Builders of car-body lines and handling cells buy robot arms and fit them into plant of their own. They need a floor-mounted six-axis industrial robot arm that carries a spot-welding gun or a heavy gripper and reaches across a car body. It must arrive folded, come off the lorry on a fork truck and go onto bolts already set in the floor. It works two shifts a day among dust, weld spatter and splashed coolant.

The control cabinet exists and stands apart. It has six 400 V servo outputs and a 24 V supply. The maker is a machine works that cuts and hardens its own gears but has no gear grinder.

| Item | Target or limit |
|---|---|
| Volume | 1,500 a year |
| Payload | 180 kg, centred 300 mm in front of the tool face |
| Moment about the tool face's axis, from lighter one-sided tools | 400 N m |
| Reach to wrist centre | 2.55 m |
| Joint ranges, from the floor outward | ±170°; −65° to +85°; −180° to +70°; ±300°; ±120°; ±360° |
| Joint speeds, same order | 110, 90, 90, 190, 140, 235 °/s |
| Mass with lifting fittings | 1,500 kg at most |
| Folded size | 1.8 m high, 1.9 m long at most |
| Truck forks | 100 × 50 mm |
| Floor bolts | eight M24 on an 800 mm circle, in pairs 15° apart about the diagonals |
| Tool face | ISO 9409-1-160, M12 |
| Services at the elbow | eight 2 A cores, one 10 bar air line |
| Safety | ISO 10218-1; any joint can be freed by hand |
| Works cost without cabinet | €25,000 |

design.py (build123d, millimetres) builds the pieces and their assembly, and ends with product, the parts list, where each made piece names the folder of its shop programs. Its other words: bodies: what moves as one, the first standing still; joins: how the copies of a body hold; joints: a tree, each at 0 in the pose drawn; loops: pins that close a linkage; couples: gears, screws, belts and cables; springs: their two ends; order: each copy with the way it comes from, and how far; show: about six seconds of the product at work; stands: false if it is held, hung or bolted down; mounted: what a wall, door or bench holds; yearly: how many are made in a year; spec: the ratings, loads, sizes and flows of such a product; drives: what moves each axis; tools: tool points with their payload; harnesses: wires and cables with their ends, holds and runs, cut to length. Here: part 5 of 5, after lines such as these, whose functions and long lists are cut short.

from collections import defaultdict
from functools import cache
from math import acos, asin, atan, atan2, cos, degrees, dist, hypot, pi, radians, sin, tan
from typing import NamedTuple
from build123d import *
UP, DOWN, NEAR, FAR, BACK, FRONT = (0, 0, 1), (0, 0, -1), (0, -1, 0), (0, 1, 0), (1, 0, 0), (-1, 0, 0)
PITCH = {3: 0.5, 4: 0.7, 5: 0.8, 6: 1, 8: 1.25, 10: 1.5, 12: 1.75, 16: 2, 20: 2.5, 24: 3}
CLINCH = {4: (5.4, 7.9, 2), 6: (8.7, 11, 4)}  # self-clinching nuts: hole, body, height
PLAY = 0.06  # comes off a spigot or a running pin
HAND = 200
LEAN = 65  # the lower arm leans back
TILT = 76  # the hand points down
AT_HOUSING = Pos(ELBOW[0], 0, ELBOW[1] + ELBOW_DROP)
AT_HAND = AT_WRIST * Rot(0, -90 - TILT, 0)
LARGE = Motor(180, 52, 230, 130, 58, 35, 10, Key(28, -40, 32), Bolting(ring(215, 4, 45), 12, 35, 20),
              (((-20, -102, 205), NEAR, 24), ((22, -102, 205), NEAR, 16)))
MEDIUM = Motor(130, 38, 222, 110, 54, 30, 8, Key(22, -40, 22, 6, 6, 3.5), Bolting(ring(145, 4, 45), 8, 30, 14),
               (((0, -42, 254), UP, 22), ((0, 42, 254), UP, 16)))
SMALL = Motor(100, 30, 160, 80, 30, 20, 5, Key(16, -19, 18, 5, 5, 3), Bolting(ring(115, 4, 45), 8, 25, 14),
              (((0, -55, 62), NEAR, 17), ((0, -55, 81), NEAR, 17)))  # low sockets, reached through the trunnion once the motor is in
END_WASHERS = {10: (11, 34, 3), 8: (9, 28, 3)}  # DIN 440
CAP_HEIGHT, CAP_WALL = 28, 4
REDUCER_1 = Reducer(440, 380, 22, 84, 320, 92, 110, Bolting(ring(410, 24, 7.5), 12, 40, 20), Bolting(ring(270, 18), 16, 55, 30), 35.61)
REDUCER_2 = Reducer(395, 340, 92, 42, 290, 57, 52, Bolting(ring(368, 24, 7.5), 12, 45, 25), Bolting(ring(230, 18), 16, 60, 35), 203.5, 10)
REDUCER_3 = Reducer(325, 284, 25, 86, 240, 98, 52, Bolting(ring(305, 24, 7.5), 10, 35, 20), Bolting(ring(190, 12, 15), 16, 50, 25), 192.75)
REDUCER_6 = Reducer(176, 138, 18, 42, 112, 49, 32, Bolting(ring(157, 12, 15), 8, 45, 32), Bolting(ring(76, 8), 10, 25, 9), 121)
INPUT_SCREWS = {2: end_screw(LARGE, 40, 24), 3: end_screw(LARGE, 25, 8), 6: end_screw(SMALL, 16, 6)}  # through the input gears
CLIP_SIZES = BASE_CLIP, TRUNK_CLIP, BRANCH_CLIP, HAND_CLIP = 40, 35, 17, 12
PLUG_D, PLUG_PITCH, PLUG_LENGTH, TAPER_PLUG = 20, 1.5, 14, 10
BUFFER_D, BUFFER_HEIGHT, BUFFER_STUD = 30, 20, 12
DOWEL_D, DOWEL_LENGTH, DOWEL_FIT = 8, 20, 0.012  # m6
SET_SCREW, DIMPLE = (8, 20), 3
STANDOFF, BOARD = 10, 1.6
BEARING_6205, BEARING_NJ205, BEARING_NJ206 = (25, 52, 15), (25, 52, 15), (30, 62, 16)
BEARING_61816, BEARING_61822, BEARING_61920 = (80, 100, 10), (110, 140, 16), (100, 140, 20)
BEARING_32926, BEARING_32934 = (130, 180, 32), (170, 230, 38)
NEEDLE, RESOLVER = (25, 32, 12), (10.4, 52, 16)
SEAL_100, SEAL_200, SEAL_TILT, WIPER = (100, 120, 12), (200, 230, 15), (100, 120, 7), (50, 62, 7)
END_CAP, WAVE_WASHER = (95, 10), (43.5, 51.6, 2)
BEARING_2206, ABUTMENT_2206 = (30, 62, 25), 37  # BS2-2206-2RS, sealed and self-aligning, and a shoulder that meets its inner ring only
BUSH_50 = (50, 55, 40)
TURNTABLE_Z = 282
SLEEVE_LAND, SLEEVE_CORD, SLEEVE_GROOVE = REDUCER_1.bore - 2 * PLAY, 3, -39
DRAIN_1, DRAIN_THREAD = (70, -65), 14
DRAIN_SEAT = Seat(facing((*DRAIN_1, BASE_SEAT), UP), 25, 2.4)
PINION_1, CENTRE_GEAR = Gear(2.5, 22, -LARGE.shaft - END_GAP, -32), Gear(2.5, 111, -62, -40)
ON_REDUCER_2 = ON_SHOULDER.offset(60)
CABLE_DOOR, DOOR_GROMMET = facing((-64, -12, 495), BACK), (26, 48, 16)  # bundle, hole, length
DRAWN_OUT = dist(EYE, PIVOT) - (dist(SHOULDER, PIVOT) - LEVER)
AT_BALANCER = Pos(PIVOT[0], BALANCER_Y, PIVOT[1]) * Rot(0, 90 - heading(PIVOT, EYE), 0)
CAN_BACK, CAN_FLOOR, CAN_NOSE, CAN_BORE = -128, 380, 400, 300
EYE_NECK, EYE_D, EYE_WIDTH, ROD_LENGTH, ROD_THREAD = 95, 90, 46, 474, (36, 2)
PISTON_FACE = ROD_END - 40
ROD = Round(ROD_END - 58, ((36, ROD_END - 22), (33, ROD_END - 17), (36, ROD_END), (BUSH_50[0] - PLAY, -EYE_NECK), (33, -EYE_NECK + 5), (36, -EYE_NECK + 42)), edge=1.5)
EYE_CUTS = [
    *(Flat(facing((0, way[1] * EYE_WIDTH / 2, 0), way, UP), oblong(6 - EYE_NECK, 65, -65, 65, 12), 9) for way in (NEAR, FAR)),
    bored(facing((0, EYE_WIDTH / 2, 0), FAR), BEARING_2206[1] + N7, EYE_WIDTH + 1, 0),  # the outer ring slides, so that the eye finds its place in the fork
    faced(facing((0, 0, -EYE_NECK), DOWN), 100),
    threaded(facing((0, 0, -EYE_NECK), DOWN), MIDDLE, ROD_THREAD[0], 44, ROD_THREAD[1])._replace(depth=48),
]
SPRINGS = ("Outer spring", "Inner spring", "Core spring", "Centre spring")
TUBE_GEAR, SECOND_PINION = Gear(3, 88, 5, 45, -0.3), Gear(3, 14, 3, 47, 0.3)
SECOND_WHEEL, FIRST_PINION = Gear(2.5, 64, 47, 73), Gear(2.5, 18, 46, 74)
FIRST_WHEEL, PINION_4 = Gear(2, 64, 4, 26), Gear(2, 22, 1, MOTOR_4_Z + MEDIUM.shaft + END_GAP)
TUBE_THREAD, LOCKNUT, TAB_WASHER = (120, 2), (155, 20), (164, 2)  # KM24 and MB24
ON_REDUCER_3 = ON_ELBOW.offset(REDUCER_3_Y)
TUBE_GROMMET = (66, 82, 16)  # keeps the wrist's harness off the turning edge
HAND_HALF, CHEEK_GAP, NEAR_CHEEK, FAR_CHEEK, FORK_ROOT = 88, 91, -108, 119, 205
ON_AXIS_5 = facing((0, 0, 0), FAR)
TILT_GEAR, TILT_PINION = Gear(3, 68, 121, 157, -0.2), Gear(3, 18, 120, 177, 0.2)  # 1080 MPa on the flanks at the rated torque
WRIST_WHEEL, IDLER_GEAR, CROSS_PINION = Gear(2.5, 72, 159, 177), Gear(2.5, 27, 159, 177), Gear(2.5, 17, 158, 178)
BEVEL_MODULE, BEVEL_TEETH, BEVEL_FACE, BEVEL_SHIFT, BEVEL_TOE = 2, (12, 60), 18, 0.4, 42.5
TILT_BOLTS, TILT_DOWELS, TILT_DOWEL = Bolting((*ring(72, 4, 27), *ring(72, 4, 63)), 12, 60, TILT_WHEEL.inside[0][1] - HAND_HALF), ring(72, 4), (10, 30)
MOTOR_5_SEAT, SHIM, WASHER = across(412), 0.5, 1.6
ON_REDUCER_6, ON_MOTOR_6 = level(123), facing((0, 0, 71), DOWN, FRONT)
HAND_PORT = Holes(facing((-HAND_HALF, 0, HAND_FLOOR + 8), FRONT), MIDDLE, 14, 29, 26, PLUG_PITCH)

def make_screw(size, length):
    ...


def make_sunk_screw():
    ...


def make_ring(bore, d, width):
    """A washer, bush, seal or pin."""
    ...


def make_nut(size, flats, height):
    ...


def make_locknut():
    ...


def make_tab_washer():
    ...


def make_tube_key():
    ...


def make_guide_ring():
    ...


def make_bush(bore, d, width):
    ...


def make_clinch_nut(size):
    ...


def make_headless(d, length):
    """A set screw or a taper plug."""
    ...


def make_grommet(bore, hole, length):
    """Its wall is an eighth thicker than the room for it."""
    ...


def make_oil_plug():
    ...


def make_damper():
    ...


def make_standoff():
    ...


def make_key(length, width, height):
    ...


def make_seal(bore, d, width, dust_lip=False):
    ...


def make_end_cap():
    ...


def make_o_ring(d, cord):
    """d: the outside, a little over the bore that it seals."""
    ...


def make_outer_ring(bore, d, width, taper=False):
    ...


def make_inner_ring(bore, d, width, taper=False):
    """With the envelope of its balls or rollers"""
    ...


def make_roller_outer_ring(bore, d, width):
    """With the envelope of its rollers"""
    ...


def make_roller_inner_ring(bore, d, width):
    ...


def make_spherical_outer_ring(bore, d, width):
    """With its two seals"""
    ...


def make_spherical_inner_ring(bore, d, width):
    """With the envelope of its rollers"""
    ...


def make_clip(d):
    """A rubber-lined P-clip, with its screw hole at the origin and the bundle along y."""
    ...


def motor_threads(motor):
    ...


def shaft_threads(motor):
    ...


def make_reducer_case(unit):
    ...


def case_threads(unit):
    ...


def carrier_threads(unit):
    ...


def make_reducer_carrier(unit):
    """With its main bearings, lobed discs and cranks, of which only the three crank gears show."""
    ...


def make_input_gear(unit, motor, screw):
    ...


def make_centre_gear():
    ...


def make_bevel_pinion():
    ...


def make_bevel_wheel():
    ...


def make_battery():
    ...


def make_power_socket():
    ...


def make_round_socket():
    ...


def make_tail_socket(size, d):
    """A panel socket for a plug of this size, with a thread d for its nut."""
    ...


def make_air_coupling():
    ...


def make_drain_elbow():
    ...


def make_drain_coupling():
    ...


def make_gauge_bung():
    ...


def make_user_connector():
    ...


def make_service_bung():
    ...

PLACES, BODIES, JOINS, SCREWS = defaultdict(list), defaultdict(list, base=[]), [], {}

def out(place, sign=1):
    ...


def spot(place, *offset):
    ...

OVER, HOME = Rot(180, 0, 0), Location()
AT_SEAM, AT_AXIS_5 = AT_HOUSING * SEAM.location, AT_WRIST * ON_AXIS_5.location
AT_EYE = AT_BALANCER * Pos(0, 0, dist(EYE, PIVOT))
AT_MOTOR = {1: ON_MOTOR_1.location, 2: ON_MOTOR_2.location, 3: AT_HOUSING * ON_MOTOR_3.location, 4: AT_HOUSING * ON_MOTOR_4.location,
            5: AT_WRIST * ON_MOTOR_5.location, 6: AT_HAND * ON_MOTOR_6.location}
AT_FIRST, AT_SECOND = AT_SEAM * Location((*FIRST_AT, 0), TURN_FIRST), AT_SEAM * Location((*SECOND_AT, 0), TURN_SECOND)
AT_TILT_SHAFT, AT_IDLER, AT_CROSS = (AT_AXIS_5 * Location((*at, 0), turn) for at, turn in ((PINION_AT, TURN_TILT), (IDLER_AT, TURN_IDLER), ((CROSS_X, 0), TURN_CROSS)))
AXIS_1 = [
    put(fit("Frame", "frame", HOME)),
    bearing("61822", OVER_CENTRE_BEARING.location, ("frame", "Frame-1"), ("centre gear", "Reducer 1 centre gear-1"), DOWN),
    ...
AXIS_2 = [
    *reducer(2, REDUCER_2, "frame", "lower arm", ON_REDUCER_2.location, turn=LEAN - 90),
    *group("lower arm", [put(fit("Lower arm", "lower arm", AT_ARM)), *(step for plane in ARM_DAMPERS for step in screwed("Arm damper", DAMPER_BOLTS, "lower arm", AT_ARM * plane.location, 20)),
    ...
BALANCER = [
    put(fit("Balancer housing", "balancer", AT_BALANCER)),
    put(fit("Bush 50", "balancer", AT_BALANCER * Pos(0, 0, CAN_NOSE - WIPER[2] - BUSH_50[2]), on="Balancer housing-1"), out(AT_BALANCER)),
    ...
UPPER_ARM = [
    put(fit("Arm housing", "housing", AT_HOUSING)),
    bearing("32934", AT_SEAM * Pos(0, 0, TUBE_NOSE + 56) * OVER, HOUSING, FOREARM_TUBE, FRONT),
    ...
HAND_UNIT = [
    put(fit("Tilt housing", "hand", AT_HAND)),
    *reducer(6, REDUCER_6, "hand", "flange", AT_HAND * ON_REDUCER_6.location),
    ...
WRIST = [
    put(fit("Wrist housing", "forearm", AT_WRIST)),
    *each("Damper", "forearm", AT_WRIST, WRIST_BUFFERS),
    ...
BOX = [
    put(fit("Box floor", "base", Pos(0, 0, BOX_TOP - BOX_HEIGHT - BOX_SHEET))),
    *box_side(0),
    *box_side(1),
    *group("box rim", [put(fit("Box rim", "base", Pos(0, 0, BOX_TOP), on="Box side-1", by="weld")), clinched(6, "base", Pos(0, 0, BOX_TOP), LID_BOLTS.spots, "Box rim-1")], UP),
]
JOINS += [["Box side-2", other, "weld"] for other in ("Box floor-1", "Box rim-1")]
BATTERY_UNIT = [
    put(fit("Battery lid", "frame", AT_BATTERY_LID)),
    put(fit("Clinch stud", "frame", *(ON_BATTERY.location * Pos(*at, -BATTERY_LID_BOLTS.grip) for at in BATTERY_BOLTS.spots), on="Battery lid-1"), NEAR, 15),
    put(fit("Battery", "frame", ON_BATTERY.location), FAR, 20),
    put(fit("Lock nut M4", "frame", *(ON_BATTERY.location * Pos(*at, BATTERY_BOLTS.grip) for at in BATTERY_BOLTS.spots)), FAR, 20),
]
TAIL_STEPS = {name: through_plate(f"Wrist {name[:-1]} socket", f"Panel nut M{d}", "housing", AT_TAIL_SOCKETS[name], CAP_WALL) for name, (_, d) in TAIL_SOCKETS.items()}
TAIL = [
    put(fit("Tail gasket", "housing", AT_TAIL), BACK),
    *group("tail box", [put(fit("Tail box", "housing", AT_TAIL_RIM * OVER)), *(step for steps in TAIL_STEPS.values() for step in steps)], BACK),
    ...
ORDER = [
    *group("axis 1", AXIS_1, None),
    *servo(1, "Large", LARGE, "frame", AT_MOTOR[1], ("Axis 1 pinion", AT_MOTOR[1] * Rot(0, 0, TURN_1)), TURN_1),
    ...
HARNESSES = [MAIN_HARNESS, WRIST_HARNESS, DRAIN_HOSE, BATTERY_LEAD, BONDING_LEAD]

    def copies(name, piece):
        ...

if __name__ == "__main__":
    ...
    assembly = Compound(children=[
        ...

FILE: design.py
        *copies("Small motor O-ring", make_o_ring(SMALL.pilot + 0.5, 2)),  # Small motor O-ring
        *copies("Reducer 1 case", make_reducer_case(REDUCER_1)),  # Reducer 1 case
        *copies("Reducer 1 carrier", make_reducer_carrier(REDUCER_1)),  # Reducer 1 carrier
        *copies("Reducer 1 seal", make_seal(REDUCER_1.carrier_d - PLAY, REDUCER_1.carrier_d + 18, 10)),  # Reducer 1 seal
        *copies("Reducer 1 O-ring", make_o_ring(REDUCER_1.body_d + 0.8, 3)),  # Reducer 1 O-ring
        *copies("Reducer 1 centre gear", make_centre_gear()),  # Reducer 1 centre gear
        *copies("Reducer 2 case", make_reducer_case(REDUCER_2)),  # Reducer 2 case
        *copies("Reducer 2 carrier", make_reducer_carrier(REDUCER_2)),  # Reducer 2 carrier
        *copies("Reducer 2 seal", make_seal(REDUCER_2.carrier_d - PLAY, REDUCER_2.carrier_d + 18, 10)),  # Reducer 2 seal
        *copies("Reducer 2 O-ring", make_o_ring(REDUCER_2.body_d + 0.8, 3)),  # Reducer 2 O-ring
        *copies("Reducer 2 input gear", make_input_gear(REDUCER_2, LARGE, INPUT_SCREWS[2])),  # Reducer 2 input gear
        *copies("Reducer 3 case", make_reducer_case(REDUCER_3)),  # Reducer 3 case
        *copies("Reducer 3 carrier", make_reducer_carrier(REDUCER_3)),  # Reducer 3 carrier
        *copies("Reducer 3 seal", make_seal(REDUCER_3.carrier_d - PLAY, REDUCER_3.carrier_d + 18, 10)),  # Reducer 3 seal
        *copies("Reducer 3 O-ring", make_o_ring(REDUCER_3.body_d + 0.8, 3)),  # Reducer 3 O-ring
        *copies("Reducer 3 input gear", make_input_gear(REDUCER_3, LARGE, INPUT_SCREWS[3])),  # Reducer 3 input gear
        *copies("Reducer 6 case", make_reducer_case(REDUCER_6)),  # Reducer 6 case
        *copies("Reducer 6 carrier", make_reducer_carrier(REDUCER_6)),  # Reducer 6 carrier
        *copies("Reducer 6 seal", make_seal(REDUCER_6.carrier_d - PLAY, REDUCER_6.carrier_d + 18, 10)),  # Reducer 6 seal
        *copies("Reducer 6 O-ring", make_o_ring(REDUCER_6.body_d + 0.8, 3)),  # Reducer 6 O-ring
        *copies("Reducer 6 input gear", make_input_gear(REDUCER_6, SMALL, INPUT_SCREWS[6])),  # Reducer 6 input gear
        *copies("Bearing 6205 outer ring", make_outer_ring(*BEARING_6205)),  # Bearing 6205 outer ring
        *copies("Bearing 6205 inner ring", make_inner_ring(*BEARING_6205)),  # Bearing 6205 inner ring
        *copies("Bearing NJ205 outer ring", make_roller_outer_ring(*BEARING_NJ205)),  # Bearing NJ205 outer ring
        *copies("Bearing NJ205 inner ring", make_roller_inner_ring(*BEARING_NJ205)),  # Bearing NJ205 inner ring
        *copies("Bearing NJ206 outer ring", make_roller_outer_ring(*BEARING_NJ206)),  # Bearing NJ206 outer ring
        *copies("Bearing NJ206 inner ring", make_roller_inner_ring(*BEARING_NJ206)),  # Bearing NJ206 inner ring
        *copies("Bearing 61816 outer ring", make_outer_ring(*BEARING_61816)),  # Bearing 61816 outer ring
        *copies("Bearing 61816 inner ring", make_inner_ring(*BEARING_61816)),  # Bearing 61816 inner ring
        *copies("Bearing 61822 outer ring", make_outer_ring(*BEARING_61822)),  # Bearing 61822 outer ring
        *copies("Bearing 61822 inner ring", make_inner_ring(*BEARING_61822)),  # Bearing 61822 inner ring
        *copies("Bearing 61920 outer ring", make_outer_ring(*BEARING_61920)),  # Bearing 61920 outer ring
        *copies("Bearing 61920 inner ring", make_inner_ring(*BEARING_61920)),  # Bearing 61920 inner ring
        *copies("Bearing 32926 outer ring", make_outer_ring(*BEARING_32926, True)),  # Bearing 32926 outer ring
        *copies("Bearing 32926 inner ring", make_inner_ring(*BEARING_32926, True)),  # Bearing 32926 inner ring
        *copies("Bearing 32934 outer ring", make_outer_ring(*BEARING_32934, True)),  # Bearing 32934 outer ring
        *copies("Bearing 32934 inner ring", make_inner_ring(*BEARING_32934, True)),  # Bearing 32934 inner ring
        *copies("Bearing BS2-2206 outer ring", make_spherical_outer_ring(*BEARING_2206)),  # Bearing BS2-2206 outer ring
        *copies("Bearing BS2-2206 inner ring", make_spherical_inner_ring(*BEARING_2206)),  # Bearing BS2-2206 inner ring
        *copies("Screw M12x40", make_screw(12, 40)),  # Screw M12x40
        *copies("Screw M16x55", make_screw(16, 55)),  # Screw M16x55
        *copies("Screw M6x16", make_screw(6, 16)),  # Screw M6x16
        *copies("Screw M8x16", make_screw(8, 16)),  # Screw M8x16
        *copies("Screw M6x8", make_screw(6, 8)),  # Screw M6x8
        *copies("Screw M12x45", make_screw(12, 45)),  # Screw M12x45
        *copies("Screw M16x60", make_screw(16, 60)),  # Screw M16x60
        *copies("Screw M5x25", make_screw(5, 25)),  # Screw M5x25
        *copies("Screw M12x35", make_screw(12, 35)),  # Screw M12x35
        *copies("Screw M10x35", make_screw(10, 35)),  # Screw M10x35
        *copies("Screw M10x65", make_screw(10, 65)),  # Screw M10x65
        *copies("Screw M8x30", make_screw(8, 30)),  # Screw M8x30
        *copies("Screw M6x40", make_screw(6, 40)),  # Screw M6x40
        *copies("Screw M10x25", make_screw(10, 25)),  # Screw M10x25
        *copies("Screw M8x25", make_screw(8, 25)),  # Screw M8x25
        *copies("Screw M5x16", make_screw(5, 16)),  # Screw M5x16
        *copies("Screw M12x60", make_screw(12, 60)),  # Screw M12x60
        *copies("Screw M8x40", make_screw(8, 40)),  # Screw M8x40
        *copies("Screw M5x10", make_screw(5, 10)),  # Screw M5x10
        *copies("Screw M6x10", make_screw(6, 10)),  # Screw M6x10
        *copies("Screw M6x12", make_screw(6, 12)),  # Screw M6x12
        *copies("Screw M16x50", make_screw(16, 50)),  # Screw M16x50
        *copies("Screw M12x50", make_screw(12, 50)),  # Screw M12x50
        *copies("Screw M3x6", make_screw(3, 6)),  # Screw M3x6
        *copies("Screw M8x20", make_screw(8, 20)),  # Screw M8x20
        *copies("Screw M4x10", make_screw(4, 10)),  # Screw M4x10
        *copies("Screw M4x8", make_screw(4, 8)),  # Screw M4x8
        *copies("Screw M4x12", make_screw(4, 12)),  # Screw M4x12
        *copies("Screw M10x40", make_screw(10, 40)),  # Screw M10x40
        *copies("Screw M8x45", make_screw(8, 45)),  # Screw M8x45
        *copies("Screw M6x20", make_screw(6, 20)),  # Screw M6x20
        *copies("Key 8x7x20", make_key(20, 8, 7)),  # Key 8x7x20
        *copies("Cable clip 40", make_clip(BASE_CLIP)),  # Cable clip 40
        *copies("Cable clip 35", make_clip(TRUNK_CLIP)),  # Cable clip 35
        *copies("Cable clip 17", make_clip(BRANCH_CLIP)),  # Cable clip 17
        *copies("Cable clip 12", make_clip(HAND_CLIP)),  # Cable clip 12
        *copies("Bevel pinion", make_bevel_pinion()),  # Bevel pinion
        *copies("Bevel wheel", make_bevel_wheel()),  # Bevel wheel
        *copies("Needle bearing", make_ring(*NEEDLE)),  # Needle bearing
        *copies("Shaft seal 100", make_seal(*SEAL_100, dust_lip=True)),  # Shaft seal 100
        *copies("Shaft seal 200", make_seal(*SEAL_200)),  # Shaft seal 200
        *copies("Tilt seal", make_seal(*SEAL_TILT)),  # Tilt seal
        *copies("Rod wiper", make_seal(*WIPER)),  # Rod wiper
        *copies("Guide ring", make_guide_ring()),  # Guide ring
        *copies("Bush 50", make_bush(*BUSH_50)),  # Bush 50
        *copies("Shim ring", make_ring(26, 37, 2)),  # Shim ring
        *copies("Wave washer", make_ring(*WAVE_WASHER)),  # Wave washer
        *copies("End washer M10", make_ring(*END_WASHERS[10])),  # End washer M10
        *copies("End washer M8", make_ring(*END_WASHERS[8])),  # End washer M8
        *copies("Dowel", make_ring(0, DOWEL_D + DOWEL_FIT, DOWEL_LENGTH)),  # Dowel
        *copies("Tilt dowel", make_ring(0, TILT_DOWEL[0] + DOWEL_FIT, TILT_DOWEL[1])),  # Tilt dowel
        *copies("Washer M8", make_ring(8.4, 15, WASHER)),  # Washer M8
        *copies("Earth washer", make_ring(6.4, 12, WASHER)),  # Earth washer
        *copies("Locknut", make_locknut()),  # Locknut
        *copies("Tab washer", make_tab_washer()),  # Tab washer
        *copies("Tube key", make_tube_key()),  # Tube key
        *copies("Set screw", make_headless(*SET_SCREW)),  # Set screw
        *copies("Sunk screw", make_sunk_screw()),  # Sunk screw
        *copies("Clinch nut M4", make_clinch_nut(4)),  # Clinch nut M4
        *copies("Clinch nut M6", make_clinch_nut(6)),  # Clinch nut M6
        *copies("Clinch stud", make_ring(0, 4, 10)),  # Clinch stud
        *copies("Lock nut M4", make_nut(4, 7, 5)),  # Lock nut M4
        *copies("End cap", make_end_cap()),  # End cap
        *copies("Sleeve O-ring", make_o_ring(REDUCER_1.bore + 0.6, SLEEVE_CORD)),  # Sleeve O-ring
        *copies("Drain O-ring", make_o_ring(DRAIN_SEAT.d, SLEEVE_CORD)),  # Drain O-ring
        *copies("Drain elbow", make_drain_elbow()),  # Drain elbow
        *copies("Drain coupling", make_drain_coupling()),  # Drain coupling
        *copies("Gauge bung", make_gauge_bung()),  # Gauge bung
        *copies("Taper plug", make_headless(HAND_PORT.d, 8)),  # Taper plug
        *copies("Taper plug M20", make_headless(PLUG_D, TAPER_PLUG)),  # Taper plug M20
        *copies("Socket grommet 22", make_grommet(21.5, 26, CAP_WALL)),  # Socket grommet 22
        *copies("Socket grommet 16", make_grommet(15.6, 20, CAP_WALL)),  # Socket grommet 16
        *copies("Door grommet", make_grommet(*DOOR_GROMMET)),  # Door grommet
        *copies("Tube grommet", make_grommet(*TUBE_GROMMET)),  # Tube grommet
        *copies("Vent membrane", make_ring(0, 48, 0.4)),  # Vent membrane
        *copies("Piston nut", make_nut(ROD_THREAD[0], 55, 29)),  # Piston nut
        *copies("Panel nut M25", make_nut(25, 30, 3.5)),  # Panel nut M25
        *copies("Panel nut M20", make_nut(20, 24, 3)),  # Panel nut M20
        *copies("Panel nut M16", make_nut(16, 19, 3)),  # Panel nut M16
        *copies("Oil plug", make_oil_plug()),  # Oil plug
        *copies("Drain plug", make_oil_plug()),  # Drain plug
        *copies("Sight plug", make_oil_plug()),  # Sight plug
        *copies("Damper", make_damper()),  # Damper
        *copies("Standoff", make_standoff()),  # Standoff
        *copies("Battery", make_battery()),  # Battery
        *copies("Power socket", make_power_socket()),  # Power socket
        *copies("Round socket", make_round_socket()),  # Round socket
        *copies("Wrist motor socket", make_tail_socket(17, 20)),  # Wrist motor socket
        *copies("Wrist resolver socket", make_tail_socket(12, 16)),  # Wrist resolver socket
        *copies("Air coupling", make_air_coupling()),  # Air coupling
        *copies("User connector", make_user_connector()),  # User connector
        *copies("Service bung", make_service_bung()),  # Service bung
    ])

# ---------------------------------------------------------------- the product

ORANGE, BLACK, IRON, GEAR_STEEL = "#e5560e paint", "black paint", "ductile iron", "case-hardening steel 16MnCr5"
PAINTED_SCREWS = ("M12x40", "M12x45", "M12x50", "M10x35", "M8x30", "M8x45", "M6x16", "M5x25", "M4x8")
MADE = {
    (IRON, ORANGE): ("Base", "Frame", "Lower arm", "Arm housing", "Gear case cover", "Forearm tube", "Wrist housing", "Tilt housing", "Balancer housing", "Balancer lid", "Rod eye"),
    (IRON, "blackened steel"): ("Piston",),
    ("aluminium A356", ORANGE): ("Wrist cable cover", "Wrist gear cover"),
    ("aluminium A380", ORANGE): ("Large motor cap", "Medium motor cap", "Hand cap", "Tail box"),
    (GEAR_STEEL, "ground steel"): ("Axis 1 pinion", "Axis 4 pinion", "First wheel", "First shaft", "Second wheel", "Second shaft", "Tube wheel",
                                   "Cross shaft", "Idler", "Wrist wheel", "Tilt shaft", "Tilt wheel"),
    ("steel C45", "blackened steel"): ("Tool flange", "Trunnion", "Bearing cap", "Eye spacer"),
    ("steel C45", "ground steel"): ("Preload ring",),
    ("steel C45", "chrome"): ("Cable sleeve",),
    ("structural steel S355", ORANGE): ("Stop pin",),
    ("alloy steel 42CrMo4", ORANGE): ("Pivot pin", "Eye pin"),
    ("alloy steel 42CrMo4", "chrome"): ("Balancer rod",),
    ("spring steel", "blackened steel"): SPRINGS,
    ("acetal (POM)", "black plastic"): ("Button guard",),
    ("TPU", "#e5560e plastic"): ("Arm damper", "Stop sleeve"),
    ("rubber NBR", "black rubber"): ("Rest pad", "Brake button", "Board gasket", "Battery gasket", "Large cap gasket", "Medium cap gasket", "Hand cap gasket", "Wrist cable gasket",
                                     "Lid gasket", "Plate gasket", "Tunnel gasket", "Tail gasket", "Tail lid gasket"),
    ("card", "card"): ("Gear case gasket", "Wrist gear gasket", "Bearing cap gasket"),  # oil-proof gasket paper
    ("mild steel S235", BLACK): ("Fork pocket", "Pocket foot", "Cable holder", "Cable bridge", "Elbow bridge", "Cable guide"),
    ("mild steel S235", ORANGE): ("Board cover", "Battery lid", "Tail lid"),
    ("mild steel S235", "zinc steel"): ("Box side", "Box floor", "Box rim", "Socket plate", "Box lid", "Cable hanger", "Cable rail", "Cable stay", "Keel bracket", "Tail bracket", "Dress arm", "Dress plate", "Calibration block"),
    ("stainless steel 304", "stainless steel"): ("Motor shim", "Sync plate"),
    ("FR4", "green plastic"): ("Measuring board", "Brake board"),
}


def bought(name, material=None, finish=None, grams=None, threads=None, **more):
    return {key: value for key, value in dict(bought=name, material=material, finish=finish, grams=grams, threads=threads, **more).items() if value}


def thread(male, d, pitch, z0, z1):
    return [{"male": male, "d": d, "pitch": pitch, "from": [0, 0, z0], "to": [0, 0, z1]}]


def threads_of(cuts):
    return [{"male": False, "d": cut.d, "pitch": cut.pitch, "from": spot(cut.plane.location, *at, 0), "to": spot(cut.plane.location, *at, -cut.thread)} for cut in cuts for at in cut.spots]


def motor_pieces(size, motor, name, kg):
    shares = {"housing": ("aluminium", ORANGE, 0.24), "stator": ("copper", "copper", 0.38), "rotor": ("steel", "ground steel", 0.24), "brake": ("steel", "blackened steel", 0.11),
              "bearing": ("steel", "ground steel", 0.01), "resolver": ("steel", "zinc steel", 0.01), "O-ring": ("rubber NBR", "black rubber", 0.0001)}
    threads = {"housing": threads_of(motor_threads(motor)), "rotor": threads_of(shaft_threads(motor))}
    return {f"{size} motor {part}": bought(name, material, finish, round(1000 * kg * share, 1), threads.get(part)) for part, (material, finish, share) in shares.items()}


def reducer_pieces(axis, unit, name, kg, case):
    """case: the case's share of the mass."""
    gear = 0.1 if axis == 1 else 0.01
    shares = {"case": ("steel", ORANGE, case), "carrier": ("steel", "blackened steel", 1 - case - gear), "seal": ("rubber NBR", "black rubber", 0.002), "O-ring": ("rubber NBR", "black rubber", 0.0002),
              "centre gear" if axis == 1 else "input gear": ("steel", "ground steel", gear)}
    threads = {"case": threads_of(case_threads(unit)), "carrier": threads_of(carrier_threads(unit))}
    return {f"Reducer {axis} {part}": bought(name, material, finish, round(1000 * kg * share), threads.get(part)) for part, (material, finish, share) in shares.items()}


def bearing_pieces(name, kind, sizes, grams, outer=0.42, clearance=""):
    """outer: the share of the mass that stays in the housing. clearance: a wider class, for one that runs with both rings pressed."""
    ordered = "{} bearing {}, {} x {} x {}".format(kind, name, *sizes) + f", clearance {clearance}" * bool(clearance)
    return {f"Bearing {name} {part} ring": bought(ordered, "bearing steel 100Cr6", "ground steel", round(grams * share)) for part, share in (("outer", outer), ("inner", 1 - outer))}


PIECES = {
    **{name: {"folder": name.lower().replace(" ", "_"), "material": material, "finish": finish} for (material, finish), names in MADE.items() for name in names},
    **motor_pieces("Large", LARGE, "AC servo motor 180 frame, 400 V, 32 N m at 20 A at rest, 5 kW at 3000 rpm, 90 N m peak, 3500 rpm at most, with oil-tight shaft, 24 V brake, resolver and thermistor", 26),
    **motor_pieces("Medium", MEDIUM, "AC servo motor 130 frame, 400 V, 18 N m at 7.5 A, 45 N m peak, 2200 rpm, with oil-tight shaft, 24 V brake, resolver and thermistor", 14),
    **motor_pieces("Small", SMALL, "AC servo motor 100 frame, 400 V, 5 N m at 5 A, 14 N m peak, 5000 rpm, with oil-tight shaft, 24 V brake, resolver, thermistor and two sockets", 6),
    **reducer_pieces(1, REDUCER_1, "hollow cycloidal reducer of class RV-320C with main bearings and centre gear, 3136 N m", 88, 0.3),
    **reducer_pieces(2, REDUCER_2, "cycloidal reducer of class RV-700N with main bearings, 203.5 to 1, 7000 N m", 102, 0.27),
    **reducer_pieces(3, REDUCER_3, "cycloidal reducer of class RV-500N with main bearings, 192.75 to 1, 4900 N m", 57, 0.29),
    **reducer_pieces(6, REDUCER_6, "cycloidal reducer of class RV-60N with main bearings, 121 to 1, 600 N m", 9, 0.45),

    **bearing_pieces("6205", "ball", BEARING_6205, 130, clearance="C4"), **bearing_pieces("NJ205", "cylindrical roller", BEARING_NJ205, 140, 0.73, "C3"), **bearing_pieces("NJ206", "cylindrical roller", BEARING_NJ206, 210, 0.73),
    **bearing_pieces("61816", "sealed ball", BEARING_61816, 150), **bearing_pieces("61822", "ball", BEARING_61822, 490, clearance="C3"), **bearing_pieces("61920", "ball", BEARING_61920, 830),
    **bearing_pieces("32926", "taper roller", BEARING_32926, 2400), **bearing_pieces("32934", "taper roller", BEARING_32934, 4500),
    **bearing_pieces("BS2-2206", "sealed spherical roller", BEARING_2206, 340),
    **{name: bought(standard, finish=ORANGE if name[6:] in PAINTED_SCREWS else None) for name, standard in SCREWS.items()},
    **{name: bought(f"parallel key DIN 6885 A {name[4:]}", "steel C45", "steel") for name in PLACES if name.startswith("Key")},
    **{f"Cable clip {d}": bought(f"cushioned harness clamp for {d} mm with one M6 lug", "zinc steel", "black rubber", 8 + d / 2) for d in CLIP_SIZES},
    "Bevel pinion": bought("bevel pinion, module 2, 12 teeth, hardened and lapped, bore 22 with keyway", "steel", "ground steel", 190),
    "Bevel wheel": bought("bevel wheel, module 2, 60 teeth, hardened and lapped, bore 26 with keyway", "steel", "ground steel", 1150),
    "Needle bearing": bought("drawn cup needle bearing HK2512, 25 x 32 x 12", "bearing steel 100Cr6", "ground steel", 21),
    "Shaft seal 100": bought("rotary shaft seal 100 x 120 x 12, type AS, nbr", "rubber NBR", "black rubber", 91),
    "Shaft seal 200": bought("rotary shaft seal 200 x 230 x 15, type A, nbr", "rubber NBR", "black rubber", 280),
    "Tilt seal": bought("rotary shaft seal 100 x 120 x 7, type A, nbr", "rubber NBR", "black rubber", 50),
    "Rod wiper": bought("rod wiper seal 50 x 62 x 7, nbr", "rubber NBR", "black rubber", 14),
    "Guide ring": bought("split piston guide ring ISO 10766 for a 300 bore, 15 x 5, resin-bonded fabric", "phenolic", "grey plastic", 85),
    "Bush 50": bought("wrapped composite bush 50 x 55 x 40", "steel", "bronze", 125),
    "Shim ring": bought("shim ring DIN 988 26 x 37 x 2", "steel", "steel", 8),
    "Wave washer": bought("wave washer for a 52 mm bearing, 4 high when free, 200 N at 2", "spring steel", "blackened steel", 3),
    **{f"End washer M{size}": bought("plain washer DIN 440, {} x {} x {}".format(*sizes), "steel", "zinc steel") for size, sizes in END_WASHERS.items()},
    "Dowel": bought("ISO2338 8x20"),
    "Tilt dowel": bought("hardened dowel pin 10 m6 x 30, steel, ISO 8734", "hardened steel, 60 HRC", "ground steel", 18.5),
    "Washer M8": bought("plain washer ISO 7092 M8, 8.4 x 15 x 1.6", "steel", "zinc steel", 1.2),
    "Earth washer": bought("ISO7089 M6"),
    "Locknut": bought("bearing locknut KM24, M120 x 2", "steel", "blackened steel", 1080, thread(False, *TUBE_THREAD, 0, LOCKNUT[1])),
    "Tab washer": bought("tab washer MB24", "steel", "steel", 105),
    "Tube key": bought("parallel key DIN 6885 B 32 x 18 x 32", "steel C45", "steel"),
    "Set screw": bought("ISO4026 M8x20", finish=ORANGE),
    "Sunk screw": bought("ISO10642 M3x8"),
    **{f"Clinch nut M{size}": bought(f"CLINCH M{size}") for size in CLINCH},
    "Clinch stud": bought("STUD M4x10"),
    "Lock nut M4": bought("ISO10511 M4"),
    "End cap": bought("bore end cap VK 95 x 10, rubber-covered steel, nbr", "rubber NBR", "black rubber", 75),
    "Sleeve O-ring": bought("O-ring 104 x 3, nbr", "rubber NBR", "black rubber", 3),
    "Drain O-ring": bought("O-ring 19 x 3, nbr", "rubber NBR", "black rubber", 0.6),
    "Drain elbow": bought("swivel elbow fitting M14 x 1.5 for a 12 mm hose", "brass", "nickel-plated", 70, thread(True, DRAIN_THREAD, PLUG_PITCH, 0, -11)),
    "Drain coupling": bought("self-closing bulkhead oil coupling M20 x 1.5 for a 12 mm hose, with cap", "brass", "nickel-plated", 110, thread(True, 20, 1.5, 0, -14)),
    "Gauge bung": bought("rubber blanking plug for an 8 mm hole", "rubber NBR", "black rubber", 1),
    "Taper plug": bought("taper plug DIN 906 M14 x 1.5", "steel", ORANGE, 7, thread(True, HAND_PORT.d, PLUG_PITCH, 0, -8)),
    "Taper plug M20": bought("taper plug DIN 906 M20 x 1.5, which seals in its thread", "steel", ORANGE, 20, thread(True, PLUG_D, PLUG_PITCH, 0, -TAPER_PLUG)),
    **{f"Socket grommet {d}": bought(f"rubber grommet for {d} mm in a {d + 4} mm hole", "rubber EPDM", "black rubber", 2) for _, _, d in MEDIUM.sockets},
    "Door grommet": bought("split rubber grommet for a 26 mm bundle in a 48 mm hole", "rubber EPDM", "black rubber", 40),
    "Tube grommet": bought("rubber edge grommet for an 82 mm bore", "rubber EPDM", "black rubber", 50),
    "Vent membrane": bought("self-adhesive vent membrane, 48 across", "PET", "black plastic", 1),
    "Piston nut": bought("hexagon nut DIN 934 M36 x 2", "steel", "zinc steel", 390, thread(False, *ROD_THREAD, 0, 29)),
    "Panel nut M25": bought("hex lock nut M25x1.5, 30 across flats, 3.5 high", "brass", "nickel-plated", 7, thread(False, 25, 1.5, 0, 3.5)),
    "Panel nut M20": bought("hex lock nut M20x1.5, 24 across flats, 3 high", "brass", "nickel-plated", 5, thread(False, 20, 1.5, 0, 3)),
    "Panel nut M16": bought("hex lock nut M16x1.5, 19 across flats, 3 high", "brass", "nickel-plated", 3, thread(False, 16, 1.5, 0, 3)),
    **{f"{name} plug": bought(f"{kind} plug M20 x 1.5 with captive seal and hexagon socket", "steel", finish, 42, thread(True, PLUG_D, PLUG_PITCH, 0, -PLUG_LENGTH))
       for name, kind, finish in (("Oil", "filler", ORANGE), ("Drain", "magnetic drain", "blackened steel"), ("Sight", "inspection", "blackened steel"))},
    "Damper": bought("rubber buffer 30 x 20 with stud M8", "rubber NR", "black rubber", 30, thread(True, 8, PITCH[8], 0, -BUFFER_STUD)),
    "Standoff": bought("board pillar M3, 10 high, with a stud", "brass", "brass", 2, thread(True, 3, PITCH[3], 0, -6) + thread(False, 3, PITCH[3], STANDOFF, STANDOFF - 7)),
    "Battery": bought("lithium battery pack 10.8 V 2.6 Ah in a case with two lugs, not rechargeable, with fuse, protection diode and socket", "ABS", "blue plastic", 70),
    "Power socket": bought("heavy-duty bulkhead socket, size 24 B, with modules for 12 crimp pins of 40 A, 16 of 16 A and earth, 500 V", "aluminium", "grey paint", 260),
    "Round socket": bought("circular panel socket M23, 12 crimp pins, 160 V 8 A", "brass", "nickel-plated", 60, thread(True, 25, 1.5, 0, -14)),
    "Wrist motor socket": bought("circular panel socket M17, 6 crimp pins, 630 V 14 A, with O-ring, IP67", "brass", "nickel-plated", 35, thread(True, 20, 1.5, 0, -10)),
    "Wrist resolver socket": bought("circular panel socket M12, 12 crimp pins, 30 V 1.5 A, with O-ring, IP67", "brass", "nickel-plated", 18, thread(True, 16, 1.5, 0, -10)),
    "Air coupling": bought("bulkhead air coupling M20 x 1.5 for a 10 mm hose, 10 bar", "brass", "nickel-plated", 110, thread(True, 20, 1.5, 0, -14)),
    "User connector": bought("panel socket in a round housing with cable gland, 12 pins, 160 V 8 A", "PA6", "dark grey plastic", 420, thread(True, 25, 1.5, 0, -14)),
    "Service bung": bought("rubber blanking grommet for a 16 mm hole", "rubber EPDM", "black rubber", 6),
}
PIECES["Balancer rod"]["threads"] = thread(True, *ROD_THREAD, ROD.start, ROD.outside[0][1]) + thread(True, *ROD_THREAD, ROD.outside[-2][1], ROD.outside[-1][1])
PIECES["Rod eye"]["threads"] = threads_of(EYE_CUTS[-1:])


def hinge(name, on, moves, place, span=None):
    return {"name": name, "type": "hinge", "on": on, "moves": moves, "at": spot(place), "axis": out(place), **({"range": span} if span else {})}


def geared(follows, drive, wheel, pinion, follower, driver):
    return {"follows": follows, "drive": drive, "ratio": -wheel.teeth / pinion.teeth, "between": [follower + "-1", driver + "-1"]}


def reduced(follows, axis, ratio, gear="input gear"):
    return {"follows": follows, "drive": f"axis {axis}", "ratio": ratio, "between": [f"Reducer {axis} {gear}-1", f"Reducer {axis} carrier-1"], "unit": True}


def drive(axis, rated, peak, speed):
    rotor = BODIES[f"rotor {axis}"][0]
    return {"joint": f"axis {axis}", "by": [rotor.replace("rotor", "stator"), rotor], "rated": rated, "peak": peak, "speed": speed, "brake": True}


def pose(seconds, a1, a2, a3, a4, a5, a6):
    return {"move": {"axis 1": a1, "axis 2": a2 + LEAN, "axis 3": a3 - LEAN, "axis 4": a4, "axis 5": a5 - TILT, "axis 6": a6}, "seconds": seconds}


product = {
    "name": "Six-axis industrial robot, 180 kg, 2.55 m",
    "yearly": 1500,
    "pieces": PIECES,
    "bodies": dict(BODIES),
    "joins": JOINS,
    "joints": [
        hinge("axis 1", "base", "frame", Pos(0, 0, TURNTABLE_Z), [-170, 170]),
        hinge("axis 2", "frame", "lower arm", ON_REDUCER_2.location * OVER, [LEAN - 65, LEAN + 85]),
        hinge("axis 3", "lower arm", "housing", AT_HOUSING * ON_REDUCER_3.location * OVER, [-180 - LEAN, 70 - LEAN]),
        hinge("axis 4", "housing", "forearm", AT_SEAM, [-300, 300]),
        hinge("axis 5", "forearm", "hand", AT_AXIS_5 * OVER, [-120 - TILT, 120 - TILT]),
        hinge("axis 6", "hand", "flange", AT_HAND * ON_REDUCER_6.location, [-360, 360]),
        hinge("balancer swing", "frame", "balancer", AT_BALANCER * ON_AXIS_5.location),
        {"name": "balancer stroke", "type": "slide", "on": "balancer", "moves": "rod", "at": spot(AT_BALANCER, 0, 0, CAN_NOSE), "axis": out(AT_BALANCER), "range": [-round(DRAWN_OUT), 75]},
        hinge("centre gear", "frame", "centre gear", Pos(0, 0, TURNTABLE_Z)),
        *(hinge(f"rotor {axis}", on, f"rotor {axis}", AT_MOTOR[axis] * (OVER if axis in (4, 6) else HOME)) for axis, on in enumerate(("frame", "frame", "housing", "housing", "forearm", "hand"), 1)),
        *(hinge(name, "housing", name, place) for name, place in (("first shaft", AT_FIRST), ("second shaft", AT_SECOND))),
        *(hinge(name, "forearm", name, place * Pos(0, 0, FAR_CHEEK) * OVER) for name, place in (("tilt shaft", AT_TILT_SHAFT), ("idler", AT_IDLER), ("cross shaft", AT_CROSS))),
    ],
    "loops": [{"between": ["rod", "lower arm"], "at": spot(AT_EYE), "axis": FAR}],
    "couples": [
        reduced("centre gear", 1, -REDUCER_1.ratio, "centre gear"),
        geared("rotor 1", "centre gear", CENTRE_GEAR, PINION_1, "Axis 1 pinion", "Reducer 1 centre gear"),
        reduced("rotor 2", 2, REDUCER_2.ratio),
        reduced("rotor 3", 3, -REDUCER_3.ratio),
        geared("second shaft", "axis 4", TUBE_GEAR, SECOND_PINION, "Second shaft", "Tube wheel"),
        geared("first shaft", "second shaft", SECOND_WHEEL, FIRST_PINION, "First shaft", "Second wheel"),
        geared("rotor 4", "first shaft", FIRST_WHEEL, PINION_4, "Axis 4 pinion", "First wheel"),
        geared("tilt shaft", "axis 5", TILT_GEAR, TILT_PINION, "Tilt shaft", "Tilt wheel"),
        geared("idler", "tilt shaft", WRIST_WHEEL, IDLER_GEAR, "Idler", "Wrist wheel"),
        geared("cross shaft", "idler", IDLER_GEAR, CROSS_PINION, "Cross shaft", "Idler"),
        {"follows": "rotor 5", "drive": "cross shaft", "ratio": -BEVEL_TEETH[1] / BEVEL_TEETH[0], "between": ["Bevel pinion-1", "Bevel wheel-1"]},
        reduced("rotor 6", 6, REDUCER_6.ratio),
    ],
    "springs": [{"copy": f"{name}-1", "from": ["rod", spot(AT_EYE, 0, 0, PISTON_FACE)], "to": ["balancer", spot(AT_BALANCER, 0, 0, CAN_FLOOR)]} for name in SPRINGS],
    # Motor torque x ratio x efficiency, held to what the gears and their bearings bear. Rated torque is borne without end in slow work, and at top speed for the length of a move.
    # The balancer leaves axis 2 with 5000 N m at most, for which motor 2 gives 29 of its 32 N m, the reducer's losses included; with the load's centre 300 past the flange, 5500.
    "drives": [drive(1, 3100, 7800, 110), drive(2, 5500, 15500, 90), drive(3, 4900, 12200, 90), drive(4, 1030, 2000, 190), drive(5, 1000, 1900, 140), drive(6, 510, 1400, 235)],
    "tools": [{"on": "Tool flange-1", "at": spot(AT_HAND, 0, 0, HAND), "payload_kg": 180}],
    "harnesses": HARNESSES,
    "order": ORDER,
    "show": [pose(1.3, 0, -10, 5, 0, 40, 0), pose(1.2, 50, 45, 15, 0, 30, 90), pose(1.2, 0, 0, -35, 90, -45, -90), pose(1.3, -60, 35, 0, 180, -55, -200), pose(1.8, 0, -LEAN, LEAN, 0, TILT, 0)],
    "stands": False,
    "mounted": ["Base-1"],  # its eight M24 bolts belong to the foundation
    "spec": {"grams": 1360000, "mates": [["Tool flange-1", "PCD 160"]]},
}
